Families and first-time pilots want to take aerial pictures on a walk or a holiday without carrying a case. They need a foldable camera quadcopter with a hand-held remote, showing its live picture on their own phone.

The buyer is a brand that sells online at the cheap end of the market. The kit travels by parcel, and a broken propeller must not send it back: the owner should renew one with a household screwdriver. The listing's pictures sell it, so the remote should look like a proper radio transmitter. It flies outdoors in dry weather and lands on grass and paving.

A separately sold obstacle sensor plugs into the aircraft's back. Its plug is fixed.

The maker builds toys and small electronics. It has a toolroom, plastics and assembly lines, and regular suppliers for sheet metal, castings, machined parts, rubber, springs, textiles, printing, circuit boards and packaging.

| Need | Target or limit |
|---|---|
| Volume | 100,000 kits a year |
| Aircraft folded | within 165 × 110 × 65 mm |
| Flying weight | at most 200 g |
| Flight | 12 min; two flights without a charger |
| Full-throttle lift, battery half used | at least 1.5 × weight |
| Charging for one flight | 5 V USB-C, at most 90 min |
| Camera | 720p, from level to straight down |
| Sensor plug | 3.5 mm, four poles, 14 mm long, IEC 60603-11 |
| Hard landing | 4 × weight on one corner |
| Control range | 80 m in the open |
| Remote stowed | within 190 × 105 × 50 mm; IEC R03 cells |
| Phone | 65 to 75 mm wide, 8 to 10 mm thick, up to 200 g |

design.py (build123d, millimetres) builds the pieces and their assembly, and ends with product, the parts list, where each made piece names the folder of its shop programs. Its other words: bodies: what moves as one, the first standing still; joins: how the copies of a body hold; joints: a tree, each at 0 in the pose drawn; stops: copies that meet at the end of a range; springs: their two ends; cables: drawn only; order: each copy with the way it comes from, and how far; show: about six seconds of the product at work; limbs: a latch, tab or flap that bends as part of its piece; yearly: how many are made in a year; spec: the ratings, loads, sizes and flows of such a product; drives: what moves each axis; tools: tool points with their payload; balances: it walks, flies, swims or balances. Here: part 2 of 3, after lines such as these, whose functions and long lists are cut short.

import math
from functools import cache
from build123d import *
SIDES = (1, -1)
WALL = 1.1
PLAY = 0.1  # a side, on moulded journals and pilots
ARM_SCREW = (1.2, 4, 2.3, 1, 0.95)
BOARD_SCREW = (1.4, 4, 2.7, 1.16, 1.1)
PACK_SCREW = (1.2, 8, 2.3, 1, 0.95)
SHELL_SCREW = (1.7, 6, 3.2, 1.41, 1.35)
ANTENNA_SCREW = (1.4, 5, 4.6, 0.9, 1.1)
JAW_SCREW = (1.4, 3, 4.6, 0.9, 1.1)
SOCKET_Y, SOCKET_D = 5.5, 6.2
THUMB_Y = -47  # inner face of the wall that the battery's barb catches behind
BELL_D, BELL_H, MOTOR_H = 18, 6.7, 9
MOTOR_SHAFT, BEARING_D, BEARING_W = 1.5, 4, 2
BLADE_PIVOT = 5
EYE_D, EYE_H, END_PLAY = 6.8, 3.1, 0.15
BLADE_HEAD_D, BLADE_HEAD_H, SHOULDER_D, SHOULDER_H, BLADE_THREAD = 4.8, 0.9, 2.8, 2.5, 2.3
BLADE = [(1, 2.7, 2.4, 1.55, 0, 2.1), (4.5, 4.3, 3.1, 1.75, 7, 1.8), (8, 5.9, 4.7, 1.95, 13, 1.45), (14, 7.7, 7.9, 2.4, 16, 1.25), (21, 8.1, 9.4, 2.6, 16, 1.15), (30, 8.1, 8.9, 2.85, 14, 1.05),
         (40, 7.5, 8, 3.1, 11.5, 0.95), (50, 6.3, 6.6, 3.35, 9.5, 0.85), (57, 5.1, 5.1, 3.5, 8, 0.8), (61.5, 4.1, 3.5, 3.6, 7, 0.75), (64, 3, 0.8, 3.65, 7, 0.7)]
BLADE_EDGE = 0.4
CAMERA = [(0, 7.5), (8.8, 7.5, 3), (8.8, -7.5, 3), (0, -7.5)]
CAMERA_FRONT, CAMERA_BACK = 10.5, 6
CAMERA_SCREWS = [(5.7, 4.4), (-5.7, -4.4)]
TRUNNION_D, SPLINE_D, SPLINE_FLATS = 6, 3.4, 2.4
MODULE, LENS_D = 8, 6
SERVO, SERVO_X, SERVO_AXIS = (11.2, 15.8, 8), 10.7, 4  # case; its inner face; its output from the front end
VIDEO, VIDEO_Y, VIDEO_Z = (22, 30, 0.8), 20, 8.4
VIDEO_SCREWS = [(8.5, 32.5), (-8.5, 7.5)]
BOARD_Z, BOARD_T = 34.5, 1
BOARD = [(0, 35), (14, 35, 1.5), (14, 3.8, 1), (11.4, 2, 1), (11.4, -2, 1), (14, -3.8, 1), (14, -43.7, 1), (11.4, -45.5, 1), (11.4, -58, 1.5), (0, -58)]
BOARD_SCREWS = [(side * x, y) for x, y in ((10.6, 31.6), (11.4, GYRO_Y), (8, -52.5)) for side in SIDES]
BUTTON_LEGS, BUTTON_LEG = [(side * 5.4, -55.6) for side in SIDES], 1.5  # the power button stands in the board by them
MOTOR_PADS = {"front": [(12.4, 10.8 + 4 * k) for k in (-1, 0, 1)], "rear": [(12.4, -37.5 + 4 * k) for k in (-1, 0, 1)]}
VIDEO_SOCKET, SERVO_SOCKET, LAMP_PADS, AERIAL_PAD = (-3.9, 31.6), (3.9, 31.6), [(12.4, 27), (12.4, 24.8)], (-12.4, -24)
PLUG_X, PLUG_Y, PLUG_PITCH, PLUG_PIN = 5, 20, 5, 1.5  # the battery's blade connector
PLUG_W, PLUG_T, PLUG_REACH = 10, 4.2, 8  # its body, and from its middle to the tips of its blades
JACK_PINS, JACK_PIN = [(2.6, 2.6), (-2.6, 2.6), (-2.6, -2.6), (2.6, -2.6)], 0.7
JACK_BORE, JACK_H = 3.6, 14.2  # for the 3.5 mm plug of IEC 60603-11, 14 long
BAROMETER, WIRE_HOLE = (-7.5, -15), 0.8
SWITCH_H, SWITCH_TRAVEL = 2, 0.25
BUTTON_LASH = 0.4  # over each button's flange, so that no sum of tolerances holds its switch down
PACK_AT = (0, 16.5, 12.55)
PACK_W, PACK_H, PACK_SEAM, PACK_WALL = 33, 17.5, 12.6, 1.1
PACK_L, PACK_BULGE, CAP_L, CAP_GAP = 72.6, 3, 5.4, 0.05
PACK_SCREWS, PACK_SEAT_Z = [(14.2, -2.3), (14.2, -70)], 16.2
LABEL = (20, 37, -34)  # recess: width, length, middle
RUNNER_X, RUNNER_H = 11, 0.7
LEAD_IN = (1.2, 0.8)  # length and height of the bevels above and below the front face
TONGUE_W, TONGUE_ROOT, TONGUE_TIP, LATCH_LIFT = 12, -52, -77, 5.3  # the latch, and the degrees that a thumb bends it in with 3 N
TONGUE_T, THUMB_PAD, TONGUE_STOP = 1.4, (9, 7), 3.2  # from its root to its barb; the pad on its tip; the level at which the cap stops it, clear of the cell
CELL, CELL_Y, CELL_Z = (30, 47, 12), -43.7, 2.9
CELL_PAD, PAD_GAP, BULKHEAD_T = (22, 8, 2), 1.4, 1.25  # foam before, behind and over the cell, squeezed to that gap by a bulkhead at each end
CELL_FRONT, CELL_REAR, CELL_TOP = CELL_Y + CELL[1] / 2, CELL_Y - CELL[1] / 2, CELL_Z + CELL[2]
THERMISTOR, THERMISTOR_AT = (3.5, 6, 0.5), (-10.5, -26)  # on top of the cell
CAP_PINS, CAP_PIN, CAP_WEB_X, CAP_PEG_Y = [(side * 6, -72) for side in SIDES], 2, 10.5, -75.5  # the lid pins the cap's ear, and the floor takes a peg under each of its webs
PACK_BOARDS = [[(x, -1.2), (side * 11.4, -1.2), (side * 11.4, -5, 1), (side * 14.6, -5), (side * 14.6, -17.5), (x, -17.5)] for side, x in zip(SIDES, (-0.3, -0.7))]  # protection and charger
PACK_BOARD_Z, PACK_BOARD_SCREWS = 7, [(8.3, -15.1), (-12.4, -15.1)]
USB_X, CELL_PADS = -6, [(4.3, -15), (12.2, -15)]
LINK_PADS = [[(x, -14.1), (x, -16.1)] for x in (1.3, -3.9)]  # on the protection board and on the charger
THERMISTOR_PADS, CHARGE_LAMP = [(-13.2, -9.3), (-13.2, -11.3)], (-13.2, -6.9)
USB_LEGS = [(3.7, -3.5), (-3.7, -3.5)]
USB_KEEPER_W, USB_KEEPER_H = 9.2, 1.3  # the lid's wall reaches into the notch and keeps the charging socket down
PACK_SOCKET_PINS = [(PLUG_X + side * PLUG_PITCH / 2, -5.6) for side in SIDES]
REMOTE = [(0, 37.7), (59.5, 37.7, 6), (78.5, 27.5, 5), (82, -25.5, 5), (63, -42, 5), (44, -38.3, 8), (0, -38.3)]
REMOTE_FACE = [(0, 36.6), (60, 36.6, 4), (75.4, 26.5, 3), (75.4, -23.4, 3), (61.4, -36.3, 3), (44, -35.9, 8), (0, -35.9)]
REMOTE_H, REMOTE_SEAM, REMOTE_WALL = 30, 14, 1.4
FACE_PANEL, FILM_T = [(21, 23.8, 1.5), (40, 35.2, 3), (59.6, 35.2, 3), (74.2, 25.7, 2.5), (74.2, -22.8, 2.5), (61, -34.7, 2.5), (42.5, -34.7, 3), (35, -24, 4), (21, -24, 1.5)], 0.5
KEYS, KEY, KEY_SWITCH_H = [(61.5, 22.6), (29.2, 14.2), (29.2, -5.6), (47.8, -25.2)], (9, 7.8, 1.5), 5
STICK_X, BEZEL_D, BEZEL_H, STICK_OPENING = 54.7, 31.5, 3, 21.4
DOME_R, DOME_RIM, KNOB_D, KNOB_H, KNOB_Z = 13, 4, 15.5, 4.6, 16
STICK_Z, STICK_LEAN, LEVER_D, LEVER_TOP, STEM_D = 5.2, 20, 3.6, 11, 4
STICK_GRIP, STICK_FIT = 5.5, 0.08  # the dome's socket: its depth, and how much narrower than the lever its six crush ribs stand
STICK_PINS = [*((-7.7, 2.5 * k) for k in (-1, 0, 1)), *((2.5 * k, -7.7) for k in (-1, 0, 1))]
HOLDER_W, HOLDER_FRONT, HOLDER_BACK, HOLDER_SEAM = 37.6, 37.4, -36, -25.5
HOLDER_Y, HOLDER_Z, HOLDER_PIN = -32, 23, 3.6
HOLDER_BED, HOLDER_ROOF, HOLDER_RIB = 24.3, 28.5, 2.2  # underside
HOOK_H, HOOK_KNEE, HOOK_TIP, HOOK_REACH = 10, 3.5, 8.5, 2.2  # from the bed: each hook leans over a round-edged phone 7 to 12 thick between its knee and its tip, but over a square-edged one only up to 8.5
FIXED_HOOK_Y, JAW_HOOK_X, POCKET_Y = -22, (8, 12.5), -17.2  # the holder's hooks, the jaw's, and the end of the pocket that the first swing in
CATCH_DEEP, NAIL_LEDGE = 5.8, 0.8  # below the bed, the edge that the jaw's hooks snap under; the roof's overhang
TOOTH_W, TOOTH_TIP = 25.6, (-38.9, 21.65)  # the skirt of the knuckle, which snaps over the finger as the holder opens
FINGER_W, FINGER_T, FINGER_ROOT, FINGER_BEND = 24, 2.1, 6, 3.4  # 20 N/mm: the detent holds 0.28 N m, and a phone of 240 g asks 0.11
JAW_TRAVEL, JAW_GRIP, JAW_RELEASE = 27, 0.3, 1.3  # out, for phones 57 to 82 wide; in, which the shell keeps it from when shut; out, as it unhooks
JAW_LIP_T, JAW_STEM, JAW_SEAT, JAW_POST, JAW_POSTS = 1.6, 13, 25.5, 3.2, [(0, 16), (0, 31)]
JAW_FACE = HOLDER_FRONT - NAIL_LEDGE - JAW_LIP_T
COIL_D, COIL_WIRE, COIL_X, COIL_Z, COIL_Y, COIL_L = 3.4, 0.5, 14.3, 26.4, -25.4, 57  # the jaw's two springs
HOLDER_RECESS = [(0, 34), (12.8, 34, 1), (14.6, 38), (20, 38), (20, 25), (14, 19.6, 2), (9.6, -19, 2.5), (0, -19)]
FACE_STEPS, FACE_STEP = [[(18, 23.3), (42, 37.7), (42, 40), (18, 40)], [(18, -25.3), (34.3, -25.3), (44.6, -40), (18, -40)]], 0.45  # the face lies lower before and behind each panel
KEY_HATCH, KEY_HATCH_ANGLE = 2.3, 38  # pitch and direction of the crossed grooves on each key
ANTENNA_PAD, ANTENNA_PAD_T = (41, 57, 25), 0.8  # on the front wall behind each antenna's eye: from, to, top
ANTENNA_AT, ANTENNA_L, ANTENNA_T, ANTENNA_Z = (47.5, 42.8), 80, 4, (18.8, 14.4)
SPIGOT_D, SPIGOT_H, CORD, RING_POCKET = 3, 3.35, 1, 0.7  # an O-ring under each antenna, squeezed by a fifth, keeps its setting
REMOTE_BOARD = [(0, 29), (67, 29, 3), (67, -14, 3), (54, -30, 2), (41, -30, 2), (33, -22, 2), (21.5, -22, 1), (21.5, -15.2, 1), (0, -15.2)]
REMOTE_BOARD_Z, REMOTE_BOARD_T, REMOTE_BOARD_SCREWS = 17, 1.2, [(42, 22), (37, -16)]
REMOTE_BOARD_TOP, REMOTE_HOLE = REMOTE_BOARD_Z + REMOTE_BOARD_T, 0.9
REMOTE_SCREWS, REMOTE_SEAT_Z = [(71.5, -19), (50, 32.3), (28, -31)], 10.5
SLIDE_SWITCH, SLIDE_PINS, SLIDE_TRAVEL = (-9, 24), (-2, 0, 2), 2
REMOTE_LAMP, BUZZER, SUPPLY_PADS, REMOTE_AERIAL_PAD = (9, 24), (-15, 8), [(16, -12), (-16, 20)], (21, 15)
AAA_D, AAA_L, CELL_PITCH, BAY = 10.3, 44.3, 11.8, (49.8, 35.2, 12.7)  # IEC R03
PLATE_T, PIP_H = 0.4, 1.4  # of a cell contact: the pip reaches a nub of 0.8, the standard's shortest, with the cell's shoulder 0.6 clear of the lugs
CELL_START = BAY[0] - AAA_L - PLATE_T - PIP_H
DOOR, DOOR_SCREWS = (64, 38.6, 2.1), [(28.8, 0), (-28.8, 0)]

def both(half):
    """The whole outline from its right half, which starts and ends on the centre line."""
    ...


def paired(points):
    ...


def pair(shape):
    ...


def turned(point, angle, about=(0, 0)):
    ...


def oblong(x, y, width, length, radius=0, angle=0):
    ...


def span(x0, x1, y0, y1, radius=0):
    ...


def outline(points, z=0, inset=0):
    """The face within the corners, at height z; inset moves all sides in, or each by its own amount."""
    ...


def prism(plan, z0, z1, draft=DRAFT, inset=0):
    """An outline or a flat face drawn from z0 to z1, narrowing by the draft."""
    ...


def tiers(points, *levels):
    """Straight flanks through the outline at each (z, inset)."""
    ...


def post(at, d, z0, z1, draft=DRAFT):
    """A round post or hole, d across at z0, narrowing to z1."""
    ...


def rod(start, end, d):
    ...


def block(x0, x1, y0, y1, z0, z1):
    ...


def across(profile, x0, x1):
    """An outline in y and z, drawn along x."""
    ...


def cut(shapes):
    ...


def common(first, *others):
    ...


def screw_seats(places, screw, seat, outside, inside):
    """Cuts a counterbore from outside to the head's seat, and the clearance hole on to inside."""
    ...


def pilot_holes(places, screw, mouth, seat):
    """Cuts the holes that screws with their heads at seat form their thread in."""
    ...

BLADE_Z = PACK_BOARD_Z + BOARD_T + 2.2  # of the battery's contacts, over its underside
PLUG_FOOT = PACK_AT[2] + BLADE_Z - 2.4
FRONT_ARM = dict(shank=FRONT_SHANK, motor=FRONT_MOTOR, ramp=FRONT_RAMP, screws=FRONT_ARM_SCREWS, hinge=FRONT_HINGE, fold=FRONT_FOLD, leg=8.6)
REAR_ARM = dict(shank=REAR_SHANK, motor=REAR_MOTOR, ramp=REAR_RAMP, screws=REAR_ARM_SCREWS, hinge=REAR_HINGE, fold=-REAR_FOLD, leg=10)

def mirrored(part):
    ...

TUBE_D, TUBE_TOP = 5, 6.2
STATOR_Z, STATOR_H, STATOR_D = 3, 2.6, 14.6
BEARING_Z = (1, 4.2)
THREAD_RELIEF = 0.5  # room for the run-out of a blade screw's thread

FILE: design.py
def make_motor_stator():
    """Nine wound teeth."""
    with BuildPart() as stator:
        add(post((0, 0), STATOR_D, STATOR_Z, STATOR_Z + STATOR_H, 0) - post((0, 0), STATOR_D - 1, STATOR_Z, STATOR_Z + STATOR_H, 0))
        cut([Rot(0, 0, 20 + 40 * k) * block(6, 8, -0.4, 0.4, 0, MOTOR_H) for k in range(9)])
        add(post((0, 0), TUBE_D + 2, STATOR_Z, STATOR_Z + STATOR_H, 0))
        coil = lambda x0, x1, width, height: Plane.YZ * prism(oblong(0, STATOR_Z + STATOR_H / 2, width, height, 0.4 * width), x0, x1, 0)
        tooth = coil(3.2, 4.6, 2.1, 3.5) + coil(4.6, 6.4, 3.1, 3.9) + block(6.3, 6.9, -0.6, 0.6, STATOR_Z, STATOR_Z + STATOR_H)
        add([Rot(0, 0, 40 * k) * tooth for k in range(9)])
        cut(post((0, 0), TUBE_D, 0, MOTOR_H, 0))
    return stator.part


def make_motor_bearing():
    with BuildPart() as bearing:
        add(post((0, 0), BEARING_D, 0, BEARING_W, 0))
        cut(post((0, 0), MOTOR_SHAFT + 0.04, 0, BEARING_W, 0))
        cut([post((0, 0), 3.4, z, z + 0.15, 0) - post((0, 0), 2.2, z, z + 0.15, 0) for z in (0, BEARING_W - 0.15)])
    return bearing.part


def make_motor_bell():
    """Drum with twelve magnets, spoked top, shaft and clip. The blade pivots lie on x."""
    rim, top = MOTOR_H - BELL_H, MOTOR_H - 1.2
    with BuildPart() as bell:
        add(post((0, 0), BELL_D, rim, MOTOR_H, 0))
        chamfer(bell.edges().filter_by(GeomType.CIRCLE).sort_by(Axis.Z)[-1], 0.5)
        cut(post((0, 0), BELL_D - 1.2, rim, top, 0))
        with BuildSketch(Plane.XY.offset(top)) as windows:
            Circle(BELL_D / 2 - 1.6)
            Circle(3, mode=Mode.SUBTRACT)
            Rectangle(BELL_D, 4, mode=Mode.SUBTRACT)
            Rectangle(1.7, BELL_D, mode=Mode.SUBTRACT)
            fillet(windows.vertices(), 0.7)
        extrude(amount=2, mode=Mode.SUBTRACT)
        magnet = common(block(0, BELL_D, -1.6, 1.6, STATOR_Z - 0.3, STATOR_Z + STATOR_H + 0.3), post((0, 0), BELL_D - 1, 0, top, 0) - post((0, 0), STATOR_D + 0.4, 0, top, 0))
        add([Rot(0, 0, 30 * k) * magnet for k in range(12)])
        pivots = paired([(BLADE_PIVOT, 0)])
        add([post(at, 3.6, top + 0.1, MOTOR_H - BLADE_THREAD, 0) for at in pivots])
        cut([post(at, 2, MOTOR_H, MOTOR_H - 3, 0) + post(at, 2.2, MOTOR_H, MOTOR_H - THREAD_RELIEF, 0) for at in pivots])
        add([post((0, 0), 2.2, top + 0.1, TUBE_TOP + 0.05, 0), post((0, 0), MOTOR_SHAFT, 0.2, MOTOR_H + 0.15, 0), post((0, 0), 3, 0.55, BEARING_Z[0] - 0.05, 0)])
    return bell.part


# Blades


def blade_chord(row):
    """Leading edge, middle and trailing edge of a section's mean line; the leading edge is toward -x."""
    y, lead, trail, z, pitch, _ = row
    slope = math.tan(math.radians(pitch))
    nose, tail = Vector(-lead, y, z + lead * slope), Vector(trail, y, z - trail * slope)
    return nose, nose + (tail - nose) * 0.42 + Vector(0, 0, 0.035 * (lead + trail) * min(pitch / 16, 1)), tail


def blade_section(row):
    nose, middle, tail = blade_chord(row)
    half = Vector(0, 0, row[5] / 2)
    edge = Vector(0, 0, max(BLADE_EDGE, 1.9 * (row[5] - 1.3)) / 2)
    upper, lower = (Edge.make_spline([nose + edge * side, middle + half * side, tail + edge * side], parameters=[0, 0.42, 1]) for side in SIDES)
    return Wire([upper, Edge.make_line(tail + edge, tail - edge), lower, Edge.make_line(nose - edge, nose + edge)])


@cache
def make_anticlockwise_blade():
    """Along +y from its eye, which stands on z = 0."""
    with BuildPart() as blade:
        add(Solid.make_loft([blade_section(row) for row in BLADE]))
        add(post((0, 0), EYE_D, 0, EYE_H, 0))
        cut(post((0, 0), BLADE_HEAD_D + 0.5, EYE_H, SHOULDER_H - 2 * END_PLAY, 0))
        cut(post((0, 0), SHOULDER_D + 2 * PLAY, 0, EYE_H, 0))
    return blade.part


def make_clockwise_blade():
    return mirrored(make_anticlockwise_blade())


RECESS_SPAN, RECESS_W, RECESS_DEEP = 2.4, 0.6, 1.2


def cross(length, width):
    a, b = length / 2, width / 2
    return [turned(p, 90 * k) for k in range(4) for p in ((a, -b), (a, b), (b, b))]


def make_blade_screw():
    """The shoulder seats on z = 0, so the head leaves the blade free."""
    top = SHOULDER_H + BLADE_HEAD_H
    with BuildPart() as screw:
        with BuildSketch(Plane.XZ):
            add(outline([(0, -BLADE_THREAD), (0.8, -BLADE_THREAD), (1, 0.2 - BLADE_THREAD), (1, 0), (SHOULDER_D / 2, 0), (SHOULDER_D / 2, SHOULDER_H), (BLADE_HEAD_D / 2, SHOULDER_H), (BLADE_HEAD_D / 2, top - 0.2), (BLADE_HEAD_D / 2 - 0.2, top), (0, top)]))
        revolve(axis=Axis.Z)
        cut(prism(cross(RECESS_SPAN, RECESS_W), top, top - RECESS_DEEP, 0))
    return screw.part


def pan_screw(thread, length, head, height, pilot=None):
    """A cross-head screw; its head bears on z = 0."""
    tip = [(0.1 * thread, -length), (thread / 2, 0.8 * thread - length)] if pilot else [(thread / 2 - 0.2, -length), (thread / 2, 0.2 - length)]
    with BuildPart() as screw:
        with BuildSketch(Plane.XZ):
            add(outline([(0, -length), *tip, (thread / 2, 0), (head / 2, 0), (head / 2, height, height / 2), (0, height)]))
        revolve(axis=Axis.Z)
        cut(prism(cross(head * 0.55, head * 0.14), height, height * 0.35, 0))
    return screw.part


# Camera: drawn with its tilt axis on x and its lens toward +z


def camera_bores():
    """The lead's way through the trunnion at -x, and the socket for the servo's flatted output at +x."""
    half = CAMERA[1][0]
    flats = common(rod((half - 2.7, 0, 0), (half + 1, 0, 0), SPLINE_D + 0.05), block(0, 20, -5, 5, -SPLINE_FLATS / 2 - 0.02, SPLINE_FLATS / 2 + 0.02))
    return [rod((-half + 2, 0, 0), (-half - 3, 0, 0), TRUNNION_D - 2.2), flats]


def camera_half(side, depth, bevel):
    """Adds the hollow shell of one half, with its share of both bearings."""
    add(tiers(both(CAMERA), (0, 0), (side * (depth - bevel), 0.2), (side * depth, 0.2 + bevel)))
    cut(tiers(both(CAMERA), (0, WALL), (side * (depth - bevel - 0.4), WALL + 0.2), (side * (depth - WALL), WALL + bevel - 0.5)))
    half = CAMERA[1][0]
    add(common(rod((-half + 0.8, 0, 0), (-half - 2.6, 0, 0), TRUNNION_D), block(-20, 20, -10, 10, 0, side * 10)))
    add(prism(span(half - 3.6, half - 0.8, -3.4, 3.4), side * (depth - WALL + 0.1), 0))
    cut(camera_bores())


def make_camera_front():
    with BuildPart() as front:
        camera_half(1, CAMERA_FRONT, 1.2)
        add(post((0, 0), 10.4, CAMERA_FRONT - 0.1, CAMERA_FRONT + 1.4, 12))
        cut([post((0, 0), LENS_D + 2 * PLAY, CAMERA_FRONT - 2, CAMERA_FRONT + 2, 0), post((0, 0), 8, CAMERA_FRONT + 1.4, CAMERA_FRONT + 0.5, 40)])
        corners = [prism(span(side * 4.2, side * 9.5, side * 2.9, side * 8.2, 1.5), CAMERA_FRONT - WALL + 0.1, 0, 0.5) for side in SIDES]  # for the screws
        add([common(corner, tiers(both(CAMERA), (0, 0.5), (CAMERA_FRONT - 1.5, 0.7), (CAMERA_FRONT - 0.5, 1.5))) for corner in corners])
        pilot_holes(CAMERA_SCREWS, BOARD_SCREW, 0, -1.1)
    return front.part


def make_camera_back():
    with BuildPart() as rear:
        camera_half(-1, CAMERA_BACK, 1.2)
        add([common(post(at, 5.3, 0.3 - CAMERA_BACK, 0), tiers(both(CAMERA), (0, 0.5), (1.2 - CAMERA_BACK, 0.7), (0.5 - CAMERA_BACK, 1.5))) for at in CAMERA_SCREWS])
        screw_seats(CAMERA_SCREWS, BOARD_SCREW, -1.1, -CAMERA_BACK, 0)
    return rear.part


def make_camera_module():
    """Bought: sensor board, lens holder and lens. The holder's face is z = 0."""
    with BuildPart() as module:
        add(prism(oblong(0, 0, MODULE, MODULE, 0.8), 0, -3.6, 0))
        add(post((0, 0), LENS_D, 0, 1.3, 0))
        cut(post((0, 0), LENS_D - 1.6, 1.3, 0.8, 40))
        add(common(Pos(0, 0, -1.4) * Solid.make_sphere(2.6), post((0, 0), 3, 0.7, 2, 0)))
    return module.part


def make_servo_case():
    """Bought 2 g servo; its output lies on x, and the case's inner face on x = 0."""
    with BuildPart() as case:
        add(block(0, SERVO[0], SERVO_AXIS - SERVO[1], SERVO_AXIS, -SERVO[2] / 2, SERVO[2] / 2))
        fillet(case.edges().filter_by(Axis.Z), 1)
        add(rod((0, 0, 0), (-1.5, 0, 0), TRUNNION_D))
        cut(rod((2, 0, 0), (-2, 0, 0), SPLINE_D + 0.1))
    return case.part


def make_servo_output():
    with BuildPart() as output:
        add(rod((1.95, 0, 0), (CAMERA[1][0] - 2.65 - SERVO_X, 0, 0), SPLINE_D))
        cut([block(-1.6, -6, -3, 3, side * SPLINE_FLATS / 2, side * 3) for side in SIDES])
    return output.part


def make_video_board():
    """Bought Wi-Fi module with its shield and three sockets."""
    with BuildPart() as board:
        add(prism(oblong(0, 0, *VIDEO[:2], 1), 0, VIDEO[2], 0))
        add([block(-8, 6, -8, 6, VIDEO[2], VIDEO[2] + 1.6), block(-9, -3.5, 11, 14.5, VIDEO[2], VIDEO[2] + 2.2), block(-2.5, 4, 11, 14.5, VIDEO[2], VIDEO[2] + 2.2), block(-3, 3, -14.5, -11, VIDEO[2], VIDEO[2] + 2.2)])
        cut([post((x, y - VIDEO_Y), BOARD_SCREW[0] + 0.3, 0, 3, 0) for x, y in VIDEO_SCREWS])
    return board.part


def make_headlight():
    """Bought: a white LED, whose face is x = 0, and its resistor on a small board."""
    with BuildPart() as light:
        add([block(0, -0.7, -1.4, 1.4, -1.4, 1.4), block(-0.7, -1.3, -2.5, 2.5, -1.6, 1.6)])
    return light.part


# Main board and the parts on it that the housing has to fit


def make_main_board():
    with BuildPart() as board:
        add(prism(both(BOARD), 0, BOARD_T, 0))
        cut([post(at, BOARD_SCREW[0] + 0.3, 0, BOARD_T, 0) for at in BOARD_SCREWS])
        cut([post(at, BUTTON_LEG + 0.3, 0, BOARD_T, 0) for at in BUTTON_LEGS])
        cut([post((PLUG_X + side * PLUG_PITCH / 2, PLUG_Y), PLUG_PIN + 0.2, 0, BOARD_T, 0) for side in SIDES])
        cut([post((x, y + SOCKET_Y), JACK_PIN + 0.2, 0, BOARD_T, 0) for x, y in JACK_PINS])
        cut([post(at, WIRE_HOLE, 0, BOARD_T, 0) for at in [*paired([*MOTOR_PADS["front"], *MOTOR_PADS["rear"], *LAMP_PADS]), AERIAL_PAD]])
    return board.part


def make_battery_plug():
    """Bought two-blade connector; it hangs under the board, z = 0, with its blades toward -y."""
    z = PACK_AT[2] + BLADE_Z - BOARD_Z
    with BuildPart() as plug:
        add(block(-PLUG_W / 2, PLUG_W / 2, -PLUG_T / 2, PLUG_T / 2, 0, PLUG_FOOT - BOARD_Z))
        chamfer(plug.edges().group_by(Axis.Z)[0], 0.4)
        add([post((side * PLUG_PITCH / 2, 0), PLUG_PIN, 0, BOARD_T + 0.8, 0) for side in SIDES])
        add([block(side * PLUG_PITCH / 2 - 0.3, side * PLUG_PITCH / 2 + 0.3, -2, -PLUG_REACH, z - 1.3, z + 1.3) for side in SIDES])
        chamfer(plug.edges().group_by(Axis.Y)[0], 0.2)
    return plug.part


def make_sensor_socket():
    """Bought upright 3.5 mm jack socket, four poles."""
    with BuildPart() as jack:
        add([prism(oblong(0, 0, 7, 7, 0.8), 0, 9, 0), post((0, 0), SOCKET_D - 0.4, 9, JACK_H, 0)])
        cut(post((0, 0), JACK_BORE, JACK_H, 0, 0))
        add([post(at, JACK_PIN, 0, -BOARD_T - 0.8, 0) for at in JACK_PINS])
    return jack.part


def switch_body(size, height):
    with BuildPart() as body:
        add([block(-size / 2, size / 2, -size / 2, size / 2, 0, height - 0.5), *(block(-size / 2 - 0.8, size / 2 + 0.8, y - 0.3, y + 0.3, 0, 0.2) for y in (-size / 3, size / 3))])
        cut(post((0, 0), size / 2 + 0.1, height, height - 1 - SWITCH_TRAVEL, 0))
    return body.part


def make_power_switch():
    return switch_body(4.5, SWITCH_H)


def make_power_switch_plunger():
    with BuildPart() as plunger:
        add(post((0, 0), 2.25, SWITCH_H, SWITCH_H - 1, 0))
    return plunger.part


def make_barometer():
    with BuildPart() as sensor:
        add(block(-1, 1, -1.25, 1.25, 0, 0.95))
        cut(post((0.4, 0.7), 0.3, 0.95, 0.6, 0))
    return sensor.part


FOAM, FOAM_T = 6, 3


def make_barometer_foam():
    """It is stuck to the board along two edges only, so the barometer that it lies over can breathe."""
    with BuildPart() as foam:
        add(prism(oblong(0, 0, FOAM, FOAM, 1), 0, FOAM_T, 0))
    return foam.part


# Battery


def pack_end(length, top=PACK_H + 1):
    """All that lies in front of the seam between case and cap: an arc that meets the sides at -length, and leans by the draft."""
    radius = ((PACK_W / 2) ** 2 + PACK_BULGE**2) / (2 * PACK_BULGE)
    centre = (0, radius - length - PACK_BULGE)
    return post(centre, 2 * radius, -1, top, 0.6) + block(-30, 30, centre[1], 5, -1, top)


PACK = [(0, 0), (PACK_W / 2, 0, 1.2), (PACK_W / 2, -90), (0, -90)]
CAP = [(0, -70), (PACK_W / 2 - 0.1, -70), (PACK_W / 2 - 0.1, -PACK_L - CAP_L + 1, 2), (0, -PACK_L - CAP_L - PACK_BULGE - 0.7, 32)]
EAR_Z = PACK_H - PACK_WALL - 1.2


def pack_windows():
    """The notches for the two sockets in the front wall, and for the charge lamp in the left one."""
    plans = [*(span(x - width / 2, x + width / 2, 0.5, -1.5) for x, width in ((PLUG_X, 10.5), (USB_X, 9.45))), oblong(-PACK_W / 2, CHARGE_LAMP[1], 3.6, 2.8)]
    return [prism(plan, PACK_SEAM + 1, PACK_BOARD_Z + BOARD_T, 2) for plan in plans]


def lead_in(z, way):
    """The bevel on the front edge at that level, which steers the pack into its bay; way points out of the pack."""
    length, height = LEAD_IN
    return across([(length, z - 2 * way * height), (-2 * length, z + way * height), (length, z + way * height)], -PACK_W, PACK_W)


def cap_peg(inset=0):
    return span(CAP_WEB_X - 0.5 + inset, CAP_WEB_X + 0.5 - inset, CAP_PEG_Y - 1.3 + inset, CAP_PEG_Y + 1.3 - inset)


def tongue_slot():
    half = TONGUE_W / 2
    return [(half, TONGUE_ROOT), (half, TONGUE_TIP, 1), (-half, TONGUE_TIP, 1), (-half, TONGUE_ROOT), (-half - 1, TONGUE_ROOT), (-half - 1, TONGUE_TIP - 1, 2), (half + 1, TONGUE_TIP - 1, 2), (half + 1, TONGUE_ROOT)]


def make_battery_tray():
    catch = THUMB_Y - PACK_AT[1] + 0.15
    with BuildPart() as tray:
        add(common(prism(both(PACK), PACK_SEAM, 0, 0.6), pack_end(PACK_L)))
        add(prism(both(CAP), PACK_WALL, 0, 0, 0.1))  # the floor runs on under the cap
        cut(prism(both(PACK), PACK_SEAM, PACK_WALL, 0.6, PACK_WALL))
        add(pair(prism(span(RUNNER_X - 1, RUNNER_X + 1, -0.5, -PACK_L + 1, 0.6), 0.1, -RUNNER_H, 3)))
        cut(lead_in(0, -1))
        # slots for the cap's pegs, and vents under both boards
        cut([*pair(prism(cap_peg(-PLAY), -1, PACK_WALL + 0.1, 0)), *(prism(oblong(*at, 1.2, 8, 0.55), -1, PACK_WALL + 0.1, 0) for at in paired([(x, -8.5) for x in (3, 5.5, 8)]))])
        # the latch: a tongue with a barb and a thumb pad
        add(prism(span(-TONGUE_W / 2 - 0.5, TONGUE_W / 2 + 0.5, TONGUE_ROOT + 4, catch), PACK_WALL - 0.1, TONGUE_T))
        cut(prism(tongue_slot(), -1, TONGUE_T + 0.1, 0))
        barb = Plane.YZ.offset(-3) * outline([(catch + 2.6, 0.1), (catch + 2.6, 0), (catch + 0.5, -RUNNER_H), (catch, -RUNNER_H), (catch, 0.1)])
        add([Solid.extrude(barb, (6, 0, 0)), prism(oblong(0, TONGUE_TIP + 0.5 + THUMB_PAD[1] / 2, *THUMB_PAD, 1.5), 0.1, -RUNNER_H, 3)])
        # the bulkhead between cell and boards, ribs under the cell and the boards' inner edges, bosses for the boards and the lid
        bulkhead = CELL_FRONT + PAD_GAP - 0.05
        add(prism(span(0.6 - PACK_W / 2, PACK_W / 2 - 0.6, bulkhead, bulkhead + BULKHEAD_T), PACK_WALL - 0.1, CELL_Z + CELL_PAD[1] + 0.5, 0.5))
        add(prism(span(-1.3, 0.3, -3, bulkhead + 0.5), PACK_WALL - 0.1, PACK_BOARD_Z))
        add([prism(oblong(x, (end + bulkhead + 0.5) / 2, 1.1, bulkhead + 0.5 - end), PACK_WALL - 0.1, CELL_Z) for x, end in paired([(3, TONGUE_ROOT + 3), (9.5, CELL_REAR + 1)])])
        add([post(at, 3.2, PACK_WALL - 0.1, PACK_BOARD_Z) for at in PACK_BOARD_SCREWS])
        add([prism(span(x - 0.8, x + 0.8, y, bulkhead + 0.5), PACK_WALL - 0.1, PACK_BOARD_Z) for x, y in PACK_BOARD_SCREWS])
        pilot_holes(PACK_BOARD_SCREWS, ARM_SCREW, PACK_BOARD_Z, PACK_BOARD_Z + BOARD_T)
        add([post(at, 3.4, PACK_WALL - 0.1, PACK_SEAM, 0.6) for at in paired(PACK_SCREWS)])
        pilot_holes(paired(PACK_SCREWS), PACK_SCREW, PACK_SEAM, PACK_SEAT_Z)
        cut(pack_windows())
    return tray.part


def make_battery_lid():
    roof = PACK_H - PACK_WALL
    with BuildPart() as lid:
        add(common(prism(both(PACK), PACK_SEAM, PACK_H), pack_end(PACK_L)))
        cut(prism(both(PACK), PACK_SEAM, roof, inset=PACK_WALL - 0.05))
        cut(prism(oblong(0, LABEL[2], *LABEL[:2], 0.5), PACK_H, PACK_H - 0.1, 0))
        add(prism(span(USB_X - USB_KEEPER_W / 2, USB_X + USB_KEEPER_W / 2, 0, 0.05 - PACK_WALL), PACK_SEAM, PACK_SEAM - USB_KEEPER_H, 2))
        add([post(at, 3.8, roof + 0.3, PACK_SEAM) for at in paired(PACK_SCREWS)])
        screw_seats(paired(PACK_SCREWS), PACK_SCREW, PACK_SEAT_Z, PACK_H, PACK_SEAM)
        cut(lead_in(PACK_H, 1))
        add([post(at, CAP_PIN, roof + 0.1, EAR_Z - 0.3, 3) for at in CAP_PINS])
    return lid.part


def cap_room(wall=WALL):
    return tiers(both([(0, -60), (CAP[1][0], -60), *CAP[2:]]), (PACK_WALL - 0.5, wall + 0.1), (PACK_H - 3.4, wall + 0.3), (EAR_Z, wall + 1))


def make_battery_cap():
    """Its ear lies between the rear bosses, under the lid. The bulkhead that hangs from it stops the cell and the latch's tongue."""
    half, bulkhead = 12.1, CELL_REAR - PAD_GAP + 0.05
    with BuildPart() as cap:
        add(tiers(both(CAP), (PACK_WALL, 0), (PACK_H - 3, 0.2), (PACK_H, (0.25, 3, 3, 0.25, 0.25))))
        radius = CAP[3][2]
        centre = (0, CAP[3][1] + radius / math.cos(math.atan2(CAP[2][1] - CAP[3][1], CAP[2][0])))
        ridge = [(-0.9, 0.6 - radius), (-0.3, -0.6 - radius), (0.3, -0.6 - radius), (0.9, 0.6 - radius)]
        add([prism([turned(p, 3.8 * k, centre) for p in ridge], PACK_WALL, PACK_H - 4, 0.6) for k in range(-4, 5)])  # grip
        cut(pack_end(PACK_L + CAP_GAP))
        add(prism(span(-half, half, bulkhead, -PACK_L - 3), EAR_Z, PACK_H - PACK_WALL - 0.1))
        cut(cap_room())
        add(prism(span(-half, half, bulkhead, bulkhead - BULKHEAD_T), EAR_Z, TONGUE_STOP, 0.5))
        webs = pair(prism(span(CAP_WEB_X - 0.65, CAP_WEB_X + 0.65, bulkhead - 0.5, -PACK_L - CAP_L - 1), EAR_Z, PACK_WALL, 0.5))
        add([common(web, cap_room(WALL / 2)) for web in webs])
        add(pair(prism(cap_peg(), PACK_WALL, 0.05, 2)))
        cut([post(at, CAP_PIN + PLAY, EAR_Z, PACK_H - PACK_WALL - 0.1, 0) for at in CAP_PINS])
    return cap.part


def make_cell():
    with BuildPart() as cell:
        add(block(-CELL[0] / 2, CELL[0] / 2, -CELL[1] / 2, CELL[1] / 2, 0, CELL[2]))
        fillet(cell.edges().filter_by(Axis.Y), 2)
    return cell.part


def make_cell_pad():
    with BuildPart() as pad:
        add(prism(oblong(0, 0, *CELL_PAD[:2], 1), 0, CELL_PAD[2], 0))
    return pad.part


def make_thermistor():
    """Bought film thermistor; its leads leave toward +y."""
    with BuildPart() as thermistor:
        add(prism(oblong(0, 0, *THERMISTOR[:2], 0.5), 0, THERMISTOR[2], 0))
    return thermistor.part


def make_battery_board():
    with BuildPart() as board:
        add(prism(PACK_BOARDS[0], 0, BOARD_T, 0))
        cut(post(PACK_BOARD_SCREWS[0], ARM_SCREW[0] + 0.3, 0, BOARD_T, 0))
        cut([post(at, PLUG_PIN + 0.2, 0, BOARD_T, 0) for at in [*PACK_SOCKET_PINS, *CELL_PADS]])
        cut([post(at, WIRE_HOLE, 0, BOARD_T, 0) for at in LINK_PADS[0]])
    return board.part


def make_charger_board():
    with BuildPart() as board:
        add(prism(PACK_BOARDS[1], 0, BOARD_T, 0))
        cut(post(PACK_BOARD_SCREWS[1], ARM_SCREW[0] + 0.3, 0, BOARD_T, 0))
        cut([post(at, WIRE_HOLE, 0, BOARD_T, 0) for at in [*LINK_PADS[1], *THERMISTOR_PADS, *((USB_X + x, y - 0.1) for x, y in USB_LEGS)]])
    return board.part


def make_battery_socket():
    """Bought mate of the blade connector; its mouth is y = 0."""
    with BuildPart() as socket:
        add(block(-5, 5, 0, -6.8, 0, 4.4))
        add([post((side * PLUG_PITCH / 2, -5.5), PLUG_PIN, 0, -BOARD_T - 0.8, 0) for side in SIDES])
        cut([block(side * PLUG_PITCH / 2 - 0.32, side * PLUG_PITCH / 2 + 0.32, 0, -4.8, 0.7, 3.7) for side in SIDES])
        chamfer([edge for mouth in socket.faces().sort_by(Axis.Y)[-1].inner_wires() for edge in mouth.edges()], 0.4)
    return socket.part

def make_charging_socket():
    """Bought USB Type-C receptacle: shell 8.94 x 3.16, opening 8.34 x 2.56; its mouth is y = 0."""
    with BuildPart() as socket:
        with BuildSketch(Plane.XZ):
            with Locations((0, 1.58)):
                SlotOverall(8.94, 3.16)
        extrude(amount=6.8)
        with BuildSketch(Plane.XZ):
            with Locations((0, 1.58)):
                SlotOverall(8.34, 2.56)
        extrude(amount=6.2, mode=Mode.SUBTRACT)
        add([block(-3.35, 3.35, -1.5, -6.3, 1.23, 1.93), block(-3.4, 3.4, -6, -7.6, 0, 0.2), *(post(at, 0.6, 0.28, -BOARD_T - 0.4, 0) for at in USB_LEGS)])
    return socket.part


# Remote


CATCH_Y = JAW_FACE - HOOK_REACH * (CATCH_DEEP - HOOK_KNEE) / (HOOK_TIP - HOOK_KNEE) - 0.03
TOOTH_ROOT = (HOLDER_BACK, REMOTE_H - 3.7)
FINGER_Y = 2 * HOLDER_Y - TOOTH_TIP[0] - (TOOTH_ROOT[0] - TOOTH_TIP[0]) * (HOLDER_Z - TOOTH_TIP[1]) / (TOOTH_ROOT[1] - TOOTH_TIP[1])  # where the open holder's skirt passes the hinge's level


def remote_body(inset=0, bottom=REMOTE_SEAM):
    levels = [(REMOTE, bottom, inset), (REMOTE, REMOTE_H - 4.5 - inset / 2, inset + 0.25), (REMOTE_FACE, REMOTE_H - inset, inset * 0.6)]
    return Solid.make_loft([outline(both(plan), z, by).outer_wire() for plan, z, by in levels], ruled=True)


def holder_room(grow=0):
    """The channel that the phone holder lies in, with a pocket for its knuckle and hooks and one for the lip of its jaw."""
    half, top = HOLDER_W / 2 + 0.45 + grow, REMOTE_H + 1
    return [prism(span(-half, half, -50, 50), top, HOLDER_BED - PLAY - grow, 0.6), prism(span(-half, half, -50, POCKET_Y + grow), top, REMOTE_SEAM - 2, 0.6),
            prism(span(-half, half, CATCH_Y - (top - HOLDER_BED + CATCH_DEEP) * math.tan(math.radians(0.6)) - grow, 50), top, REMOTE_SEAM - 2, 0.6)]


def catch_notch():
    """In the wall behind the jaw's lip; a hook of the shut holder lies under its upper edge."""
    return prism(span(JAW_HOOK_X[0] - 0.6, JAW_HOOK_X[1] + 0.6, CATCH_Y - 2.5, CATCH_Y + 1), REMOTE_SEAM - 1, HOLDER_BED - CATCH_DEEP, 2)


def pin_slot():
    r = HOLDER_PIN / 2 + PLAY
    face = Plane.YZ.offset(HOLDER_W / 2 - 0.2) * outline([(HOLDER_Y - r - 0.3, REMOTE_SEAM - 1), (HOLDER_Y + r + 0.3, REMOTE_SEAM - 1), (HOLDER_Y + r - 0.02, HOLDER_Z + r, r - 0.1), (HOLDER_Y - r + 0.02, HOLDER_Z + r, r - 0.1)])
    return Solid.extrude(face, (3, 0, 0))


def key_holes():
    return [oblong(*at, KEY[0] + 0.4, KEY[1] + 0.4, 1) for at in paired(KEYS)]


def stick_opening():
    return oblong(STICK_X, 0, STICK_OPENING, STICK_OPENING, 7.5)


def switch_slot():
    return oblong(*SLIDE_SWITCH, 5, 2.5, 0.5)


def antenna_pad(seam, end):
    return prism(span(*ANTENNA_PAD[:2], REMOTE[0][1] - 0.8, REMOTE[0][1] + ANTENNA_PAD_T), seam, end)


def make_remote_upper_shell():
    ceiling, stick = REMOTE_H - REMOTE_WALL, (STICK_X, 0)
    rim = oblong(*stick, STICK_OPENING + 2.6, STICK_OPENING + 2.6, 8.8)
    bezel = Solid.make_loft([outline(oblong(*stick, BEZEL_D, BEZEL_D, BEZEL_D / 2 - 0.6), REMOTE_H - FILM_T - 0.1).outer_wire(), outline(rim, REMOTE_H + BEZEL_H).outer_wire()], ruled=True)
    hollow = Solid.make_loft([outline(oblong(*stick, BEZEL_D - 2, BEZEL_D - 2, BEZEL_D / 2 - 1.6), ceiling - 0.2).outer_wire(), outline(rim, REMOTE_H + BEZEL_H - 1.1, 1.4).outer_wire()], ruled=True)
    with BuildPart() as shell:
        add([remote_body(), *pair(antenna_pad(REMOTE_SEAM, ANTENNA_PAD[2]))])
        cut(holder_room())
        cut(remote_body(REMOTE_WALL, REMOTE_SEAM - 1) - holder_room(REMOTE_WALL))
        cut([step for plan in FACE_STEPS for step in pair(prism(plan, REMOTE_H + 0.1, REMOTE_H - FACE_STEP, 10))])
        # the catch that keeps the holder shut: a bevel leads each hook past the wall, into its notch
        bevel = [(CATCH_Y - 0.85, HOLDER_BED + 0.2), (CATCH_Y + 0.1, HOLDER_BED - 1.4), (CATCH_Y + 0.1, HOLDER_BED + 0.2)]
        cut([*pair(catch_notch()), *pair(across(bevel, JAW_HOOK_X[0] - 0.6, JAW_HOOK_X[1] + 0.6))])
        cut(pair(prism(FACE_PANEL, REMOTE_H + 0.1, REMOTE_H - FILM_T + 0.1, 0, -0.15)))
        add(pair(bezel))
        cut([*pair(hollow), *pair(prism(stick_opening(), REMOTE_H + BEZEL_H + 0.1, ceiling, 0)), *pair(pin_slot())])
        cut([*(prism(plan, REMOTE_H + 1, ceiling - 0.1, 0) for plan in key_holes()), prism(switch_slot(), HOLDER_BED, HOLDER_BED - 3, 0), post(REMOTE_LAMP, 2, HOLDER_BED, HOLDER_BED - 3, 0)])
        cut([post(at, 1.6, HOLDER_BED, HOLDER_BED - 3, 0) for at in (BUZZER, *(turned((2.7, 0), 30 + 60 * k, BUZZER) for k in range(6)))])  # sound holes
        add([post(at, 4.2, ceiling + 0.3, REMOTE_SEAT_Z + 1.2, 0.6) for at in paired(REMOTE_SCREWS)])
        # a rib from each boss to the nearest wall
        ribs = [prism(oblong(*turned((6, 0), angle, at), 12, 1.3, 0, angle), ceiling + 0.3, REMOTE_SEAM + 0.3, 0.5) for at, angle in zip(REMOTE_SCREWS, (0, 75, -90))]
        add([rib for one in ribs for rib in pair(common(one, remote_body(REMOTE_WALL / 2)))])
        (x, y), wall = REMOTE_SCREWS[-1], HOLDER_W / 2 + 1.2
        add(pair(prism([(wall, y + 4), (wall, y + 2.5), (x, y), (x, y + 1.5)], ceiling + 0.3, REMOTE_SEAM + 0.3, 0.5)))  # ties each bearing of the holder to a boss
        pilot_holes(paired(REMOTE_SCREWS), SHELL_SCREW, REMOTE_SEAT_Z + 1.2, REMOTE_SEAT_Z)
    return shell.part


def tag_slots():
    return [oblong(end * (BAY[0] / 2 - 0.6), -end * CELL_PITCH, 1.1, 3) for end in SIDES]


def make_remote_lower_shell():
    wall, half = REMOTE_WALL, BAY[0] / 2
    with BuildPart() as shell:
        add(tiers(both(REMOTE), (REMOTE_SEAM, 0), (3, 0.3), (0, 2.8)))
        cut(tiers(both(REMOTE), (REMOTE_SEAM, wall), (3.6, wall + 0.3), (wall, wall + 2.1)))
        # cell bay, with a recess for its door, dividers, and lugs that keep the contacts
        add([prism(oblong(0, 0, BAY[0] + 3.2, BAY[1] + 3.2, 1.5), 0.5, BAY[2] + 1.2), prism(oblong(0, 0, DOOR[0] + 2.6, DOOR[1] + 2.6, 3), 0.5, DOOR[2] + 1.2), *(post(at, 4, 0.5, 7) for at in DOOR_SCREWS)])
        # the finger that keeps the holder open, on ribs that tie its root to the bay
        lean = (HOLDER_Z - wall + 0.1) * math.tan(math.radians(0.5))
        add(prism(span(-FINGER_W / 2, FINGER_W / 2, FINGER_Y - lean, FINGER_Y - lean + FINGER_T), wall - 0.1, HOLDER_Z, 0.5))
        add([prism(span(x - 0.65, x + 0.65, HOLDER_Y - 2, -BAY[1] / 2 - 1), wall - 0.1, FINGER_ROOT) for x in (-10, 0, 10)])
        cut([prism(oblong(0, 0, BAY[0] + 0.3, BAY[1] + 0.3), 0, BAY[2], 0.6), prism(oblong(0, 0, DOOR[0] + 0.3, DOOR[1] + 0.3, 2), 0, DOOR[2], 0)])
        add([prism(oblong(0, side * CELL_PITCH / 2, BAY[0] - 2.4, 1.25), BAY[2] + 0.1, DOOR[2] + 1.6, 0.5) for side in SIDES])
        guides = [oblong(end * (half - x), end * k * CELL_PITCH, width, length) for end in SIDES for k in (-1.5, -0.5, 1.5) for x, width, length in ((0.6, 2, 1.25), (1.4, 1.1, 2.2))]
        add([prism(plan, BAY[2] + 0.1, DOOR[2] + 1.6, 0.5) for plan in guides])
        cut([prism(plan, BAY[2] - 0.1, BAY[2] + 2, 0) for plan in tag_slots()])
        pilot_holes(DOOR_SCREWS, BOARD_SCREW, DOOR[2], DOOR[2] - 0.9)
        # posts for the board, cups for the shell's screws
        add([post(at, 4.2, wall - 0.1, REMOTE_BOARD_Z, 0.6) for at in paired(REMOTE_BOARD_SCREWS)])
        pilot_holes(paired(REMOTE_BOARD_SCREWS), SHELL_SCREW, REMOTE_BOARD_Z, REMOTE_BOARD_Z + REMOTE_BOARD_T)
        cups = paired(REMOTE_SCREWS)
        add([common(post(at, 6.6, wall - 0.3, REMOTE_SEAT_Z + 1.8), tiers(both(REMOTE), (REMOTE_SEAM, 0.6), (3, 0.9), (0.5, 3))) for at in cups])
        cut([post(at, 4.05, REMOTE_SEAT_Z + 1.9, REMOTE_SEAT_Z + 1.2) for at in cups])
        screw_seats(cups, SHELL_SCREW, REMOTE_SEAT_Z, 0, REMOTE_SEAM)
        # the holder: ribs under its pins, and the tab that it opens against
        add(pair(prism(oblong(HOLDER_W / 2 + 1.3, HOLDER_Y, 1.7, 3.2), wall - 0.1, HOLDER_Z - HOLDER_PIN / 2 - PLAY, 0.5)))
        add(prism(span(0.2 - HOLDER_W / 2, HOLDER_W / 2 - 0.2, REMOTE[-1][1], REMOTE[-1][1] + wall), REMOTE_SEAM, 2 * HOLDER_Z - REMOTE_H))
        # an ear for each antenna
        add(pair(antenna_pad(REMOTE_SEAM, REMOTE_SEAM - 6)))
        for side, level in zip(SIDES, ANTENNA_Z):
            at = (side * ANTENNA_AT[0], ANTENNA_AT[1])
            add([post(at, 5.6, REMOTE_SEAM, REMOTE_SEAM - 5.5), prism(span(at[0] - 1.3, at[0] + 1.3, REMOTE[0][1] - 0.8, at[1]), REMOTE_SEAM, REMOTE_SEAM - 5), post(at, 5.6, REMOTE_SEAM, level - PLAY)])
            add(post(at, SPIGOT_D, level - PLAY, level + SPIGOT_H, 0))
            cut(post(at, ANTENNA_SCREW[4], level + SPIGOT_H, level + SPIGOT_H - ANTENNA_SCREW[1] - 0.6, 0))
    return shell.part


def make_cell_door():
    with BuildPart() as door:
        add(prism(oblong(0, 0, *DOOR[:2], 2), DOOR[2], 0, 0))
        cut(prism(oblong(0, 0, BAY[0] - 3, BAY[1] - 1, 1), DOOR[2], 1.3, 0))
        screw_seats(DOOR_SCREWS, BOARD_SCREW, DOOR[2] - 0.9, 0, DOOR[2])
    return door.part


def make_face_panel():
    """The right one; turned over, it is the left."""
    with BuildPart() as panel:
        add(prism(FACE_PANEL, 0, FILM_T, 0))
        cut([post((STICK_X, 0), BEZEL_D + 0.8, 0, FILM_T, 0), *(prism(plan, 0, FILM_T, 0) for plan in key_holes()[::2])])
    return panel.part


def holder_hollow():
    return prism(span(HOLDER_RIB - HOLDER_W / 2, HOLDER_W / 2 - HOLDER_RIB, HOLDER_Y - 1.5, HOLDER_FRONT + 3), HOLDER_BED, HOLDER_ROOF)


def hook_posts(y0, y1, top):
    return pair(prism(span(COIL_X - 0.7, COIL_X + 0.7, y0, y1), top, HOLDER_BED + 0.1, 0.6))


def hook_flank(face, way, top):
    """The side of a hook that bears on the phone, from its root at top to its tip; way points to the phone."""
    return [(face - way * 0.02 * (top - HOLDER_BED + HOOK_KNEE), top), (face, HOLDER_BED - HOOK_KNEE), (face + way * HOOK_REACH, HOLDER_BED - HOOK_TIP)]


def hook(face, way, top, root, end):
    """A hook's outline in y and z, with a lead-in under its tip; its back lies root behind the face at top, and end behind it at the bottom."""
    tip = face + way * HOOK_REACH
    return [*hook_flank(face, way, top), (tip - way * 0.02, HOLDER_BED - HOOK_TIP - 0.3), (tip - way * 0.8, HOLDER_BED - HOOK_H), (face - way * end, HOLDER_BED - HOOK_H), (face - way * root, top)]


def hook_room(face, way, top, beyond):
    """The room that a hook overhangs, and so much beyond its tip."""
    far = face + way * (HOOK_REACH + beyond)
    return [*hook_flank(face, way, top), (far, HOLDER_BED - HOOK_TIP), (far + way * 0.02 * (top - HOLDER_BED + HOOK_TIP), top)]


def make_phone_holder():
    """It swings right over, and the phone lies on its two ribs, under their hooks and the jaw's."""
    half, top = HOLDER_W / 2, REMOTE_H
    with BuildPart() as holder:
        side = Plane.YZ.offset(-half) * outline([(HOLDER_FRONT, HOLDER_BED), (HOLDER_FRONT - 0.1, top, 1), (HOLDER_BACK + 0.1, top, 3.7), (HOLDER_BACK, HOLDER_BED)])
        add(common(Solid.extrude(side, (HOLDER_W, 0, 0)), prism(span(-half, half, -45, 45), HOLDER_BED, top + 1)))
        cut(holder_hollow())
        cut([prism(both(HOLDER_RECESS), top + 0.1, top - 0.45, 0), prism(span(-half, half, HOLDER_SEAM - 0.25, HOLDER_SEAM + 0.25), top + 0.1, top - 0.3, 0)])
        cut(pair(prism(span(TOOTH_W / 2, half + 1, HOLDER_Y - 6, HOLDER_Y - 2.6), HOLDER_BED - 0.1, top + 0.1, 0)))
        # the knuckle's skirt, and a hook on each rib
        y, z = TOOTH_TIP
        skirt = [TOOTH_TIP, (y + 0.2, z - 0.55), (y + 1.6, z - 0.55), (HOLDER_BACK + 1.2, HOLDER_BED), (HOLDER_BACK + 1.2, TOOTH_ROOT[1]), (TOOTH_ROOT[0] + 0.2, TOOTH_ROOT[1] + 0.32)]
        add(across(skirt, -TOOTH_W / 2, TOOTH_W / 2))
        add(pair(common(across(hook(FIXED_HOOK_Y, 1, HOLDER_BED, 4.6, 0.8), 0, half + 1), prism(span(half - HOLDER_RIB, half, -40, 0), HOLDER_BED, HOLDER_BED - HOOK_H, 0.6))))
        # the pins, on ears that a cross rib ties together
        add(prism(span(1 - half, half - 1, HOLDER_Y - 2.4, HOLDER_Y - 1.1), HOLDER_ROOF + 0.1, HOLDER_Z - 1.2))
        add(pair(block(half - HOLDER_RIB, half, HOLDER_Y - 2.5, HOLDER_Y + HOLDER_PIN / 2, HOLDER_Z, HOLDER_BED)))
        add(pair(rod((half - HOLDER_RIB, HOLDER_Y, HOLDER_Z), (half + 2.2, HOLDER_Y, HOLDER_Z), HOLDER_PIN)))
        # posts that guide and stop the jaw, and one for each spring
        add([*(post(at, JAW_POST, HOLDER_ROOF, JAW_SEAT, 0) for at in JAW_POSTS), *hook_posts(COIL_Y - 2, COIL_Y, HOLDER_ROOF + 0.1)])
        cut([post(at, JAW_SCREW[4], JAW_SEAT, JAW_SEAT + JAW_SCREW[1] + 0.5, 0) for at in JAW_POSTS])
    return holder.part


JAW_TOP, JAW_TAIL = HOLDER_ROOF - PLAY, JAW_POSTS[0][1] - JAW_TRAVEL - 8


def on_jaw_hooks(profile):
    return pair(common(across(profile, 0, HOLDER_W), prism(span(*JAW_HOOK_X, 0, 50), JAW_TOP, HOLDER_BED - HOOK_H, 0.6)))


def jaw_windows():
    """One in the jaw's plate over each hook."""
    return on_jaw_hooks(hook_room(JAW_FACE, -1, JAW_TOP, 0.05))


def make_phone_jaw():
    """Its springs grip a phone with 12 N at 70 wide. Shut, they draw its hooks under the shell's catch with 4 N, and a nail lifts the holder with as much."""
    half, head, front = HOLDER_W / 2 - HOLDER_RIB - 0.25, COIL_Y + COIL_L, JAW_FACE + JAW_LIP_T
    with BuildPart() as jaw:
        add(prism(span(-half, half, JAW_FACE + 0.2, front), JAW_TOP, HOLDER_BED - HOOK_H, 0.6))
        add([prism(span(-half, half, head - 1, front), JAW_TOP, JAW_TOP - 1.2, 0.6), *hook_posts(head, head + 2, JAW_TOP)])
        add(on_jaw_hooks(hook(JAW_FACE, -1, JAW_TOP, 1, 1)))
        cut(jaw_windows())
        neck, waist = JAW_STEM / 2, JAW_POSTS[0][1]  # the stem narrows to pass the slide switch
        add(prism(both([(0, front - 0.5), (neck, front - 0.5), (neck, waist + 4, 2), (neck + 3.5, waist, 2), (neck + 3.5, JAW_TAIL, 2), (0, JAW_TAIL)]), JAW_TOP, JAW_SEAT + PLAY))
        r = JAW_POST / 2
        cut(prism(span(-r - PLAY, r + PLAY, JAW_POSTS[0][1] - JAW_TRAVEL - r, JAW_POSTS[1][1] + JAW_GRIP + r, r), JAW_TOP, JAW_SEAT, 0))
    return jaw.part


def make_jaw_spring():
    with BuildPart() as spring:
        add(post((0, 0), COIL_D, 0, COIL_L, 0))
        cut(post((0, 0), COIL_D - 2 * COIL_WIRE, 0, COIL_L, 0))
    return spring.part


def make_antenna():
    """A dummy; the aerial is a wire inside the remote. Along -x from its eye, with a heel that stops it."""
    width, length, half = 3.6, ANTENNA_L, ANTENNA_T / 2
    with BuildPart() as antenna:
        for side in SIDES:
            add([post((0, 0), 7, 0, side * half, 0), prism(span(-length, 0, -width / 2, width / 2, 1), 0, side * half), prism(span(-1.2, 1.2, 0, 5.4, 0.8), 0, side * half)])
            cut([prism(span(8 - length, -8, -0.6, 0.6, 0.5), side * half, side * 0.6), post((0, 0), SPIGOT_D + 2 * CORD + 0.3, side * half, side * (half - RING_POCKET), 0)])
        cut(post((0, 0), SPIGOT_D + 2 * PLAY, -half, half, 0))
    return antenna.part


def make_friction_ring():
    with BuildPart() as ring:
        Torus((SPIGOT_D + CORD) / 2, CORD / 2)
    return ring.part


KEY_FLANGE = REMOTE_H - REMOTE_WALL - BUTTON_LASH - REMOTE_BOARD_TOP - KEY_SWITCH_H


def make_key():
    """It stands on its switch, z = 0."""
    flange, top = KEY_FLANGE, REMOTE_H + KEY[2] - REMOTE_BOARD_TOP - KEY_SWITCH_H
    with BuildPart() as key:
        add(prism(oblong(0, 0, *KEY[:2], 1), flange, top))
        chamfer(key.faces().sort_by(Axis.Z)[-1].edges(), 0.4)
        cut([Rot(0, 0, side * KEY_HATCH_ANGLE) * Pos(0, KEY_HATCH * k) * block(-8, 8, -0.2, 0.2, top - 0.15, top + 0.1) for side in SIDES for k in (-1.5, -0.5, 0.5, 1.5)])
        add(prism(oblong(0, 0, KEY[0] + 1.8, KEY[1] + 1.8, 1.5), flange - 1, flange, 0))
        cut(prism(oblong(0, 0, KEY[0] - 2.2, KEY[1] - 2.2, 0.6), flange - 1, top - 1.3))
        add(post((0, 0), 2.6, top - 1.2, 0))
    return key.part


def make_stick_dome():
    """Drawn about the stick's pivot: a dome that closes the opening, and the stem for the knob. The bezel keeps it on its lever."""
    with BuildPart() as dome:
        add(Solid.make_sphere(DOME_R) - Solid.make_sphere(DOME_R - 1.1) - block(-20, 20, -20, 20, -20, DOME_RIM))
        add([post((0, 0), 6.2, DOME_R - 0.8, LEVER_TOP - STICK_GRIP), post((0, 0), STEM_D + 1.5, DOME_R - 1, KNOB_Z), post((0, 0), STEM_D - PLAY, KNOB_Z, KNOB_Z + 2.8, 0)])
        with BuildSketch(Plane.XY.offset(LEVER_TOP)):  # the ribs flatten into the room between them, and the hub isn't stretched
            Circle(LEVER_D / 2 + PLAY)
            with PolarLocations((LEVER_D - STICK_FIT) / 2 + 0.3, 6):
                Circle(0.3, mode=Mode.SUBTRACT)
        extrude(amount=-STICK_GRIP, mode=Mode.SUBTRACT)
        cut([post((0, 0), LEVER_D + 0.6, LEVER_TOP - STICK_GRIP, LEVER_TOP - STICK_GRIP + 0.8, 30), post((0, 0), 2.1, LEVER_TOP, KNOB_Z + 1)])
    return dome.part


def make_stick_knob():
    """Its rim is z = 0."""
    with BuildPart() as knob:
        with BuildSketch(Plane.XZ):
            add(outline([(0, KNOB_H - 0.5), (4.3, KNOB_H, 0.8), (KNOB_D / 2 - 0.1, 1.4), (KNOB_D / 2, 0), (KNOB_D / 2 - 1.3, 0), (KNOB_D / 2 - 1.4, 0.8), (4, 2.8), (3.2, 2.8), (3.1, 0), (STEM_D / 2, 0), (STEM_D / 2, 3), (0, 3)]))
        revolve(axis=Axis.Z)
        cut([Rot(0, 0, 18 * k) * rod((3.9, 0, KNOB_H + 0.8), (KNOB_D / 2 + 0.3, 0, 1.35), 0.9) for k in range(20)])
    return knob.part


def make_stick_unit():
    """Bought two-axis stick with its centring spring and two potentiometers; it stands on the board."""
    with BuildPart() as unit:
        add([block(-6.5, 6.5, -6.5, 6.5, 0, STICK_Z + 3.5), block(-8.8, -6.5, -4.6, 4.6, 0.5, STICK_Z + 3), block(-4.6, 4.6, -8.8, -6.5, 0.5, STICK_Z + 3)])
        cut([Pos(0, 0, STICK_Z) * Solid.make_sphere(3.05), post((0, 0), 9, STICK_Z + 3.6, STICK_Z + 0.6, 35)])
        add([post(at, 0.7, 0.6, -REMOTE_BOARD_T - 0.8, 0) for at in STICK_PINS])
    return unit.part


def make_stick_lever():
    with BuildPart() as lever:
        add([Solid.make_sphere(3), post((0, 0), LEVER_D, 0, LEVER_TOP, 0)])
    return lever.part


def make_key_switch():
    with BuildPart() as switch:
        add([block(-3, 3, -3, 3, 0, 3.5), *(block(-4.5, 4.5, y - 0.35, y + 0.35, 0, 0.3) for y in (-2.25, 2.25))])
        cut(post((0, 0), 3.6, 3.5, 2 - SWITCH_TRAVEL, 0))
    return switch.part


def make_key_switch_plunger():
    with BuildPart() as plunger:
        add(post((0, 0), 3.5, 2, KEY_SWITCH_H, 0))
    return plunger.part


def make_slide_switch():
    with BuildPart() as switch:
        add([block(-4.3, 4.3, -2.2, 2.2, 0, 4.5), *(post((x, 0), 0.6, 0, -REMOTE_BOARD_T - 0.8, 0) for x in SLIDE_PINS)])
        cut(block(-SLIDE_TRAVEL, SLIDE_TRAVEL, -0.8, 0.8, 2, 4.5))
    return switch.part


def make_slide_switch_lever():
    with BuildPart() as lever:
        add(block(-SLIDE_TRAVEL, 0, -0.75, 0.75, 2.05, 9.5))
    return lever.part


def make_remote_board():
    with BuildPart() as board:
        add(prism(both(REMOTE_BOARD), 0, REMOTE_BOARD_T, 0))
        cut([post(at, SHELL_SCREW[0] + 0.3, 0, REMOTE_BOARD_T, 0) for at in paired(REMOTE_BOARD_SCREWS)])
        cut([post(at, REMOTE_HOLE, 0, REMOTE_BOARD_T, 0) for at in [*((side * STICK_X + x, y) for side in SIDES for x, y in STICK_PINS), *((SLIDE_SWITCH[0] + x, SLIDE_SWITCH[1]) for x in SLIDE_PINS), *SUPPLY_PADS, REMOTE_AERIAL_PAD]])
    return board.part


def make_dry_cell():
    """IEC R03, along z from its negative end."""
    with BuildPart() as cell:
        add(post((0, 0), AAA_D, 0, AAA_L - 1.2, 0))
        chamfer(cell.edges().filter_by(GeomType.CIRCLE), 0.4)
        add(post((0, 0), 3.7, AAA_L - 1.2, AAA_L, 0))
    return cell.part


def cell_contact(spring=None, pip=None):
    """A bought contact plate for R03 cells with its back on x = 0: a coil spring and a pip at the given y, or one of them and a solder tag."""
    places = [y for y in (spring, pip) if y is not None]
    low, high = min(places) - CELL_PITCH / 2 + 0.7, max(places) + CELL_PITCH / 2 - 0.7
    with BuildPart() as contact:
        add([block(0, PLATE_T, low, high, -5.15, 5.15), *(block(0, 0.8, y, y + 0.6, -5.15, 5.15) for y in (low, high - 0.6))])
        if spring is not None:
            add(Solid.make_cone(3.4, 2, CELL_START - PLATE_T, Plane((PLATE_T, spring, 0), z_dir=(1, 0, 0))))
        if pip is not None:
            add(Solid.make_cone(2.4, 1.5, PIP_H, Plane((PLATE_T, pip, 0), z_dir=(1, 0, 0))))
        if len(places) == 1:
            add(block(0.1, 0.4, -1.1, 1.1, 5, 8.5))
    return contact.part


# Where the copies stand

ARMS = {"front right": (FRONT_ARM, 1), "front left": (FRONT_ARM, -1), "rear right": (REAR_ARM, 1), "rear left": (REAR_ARM, -1)}
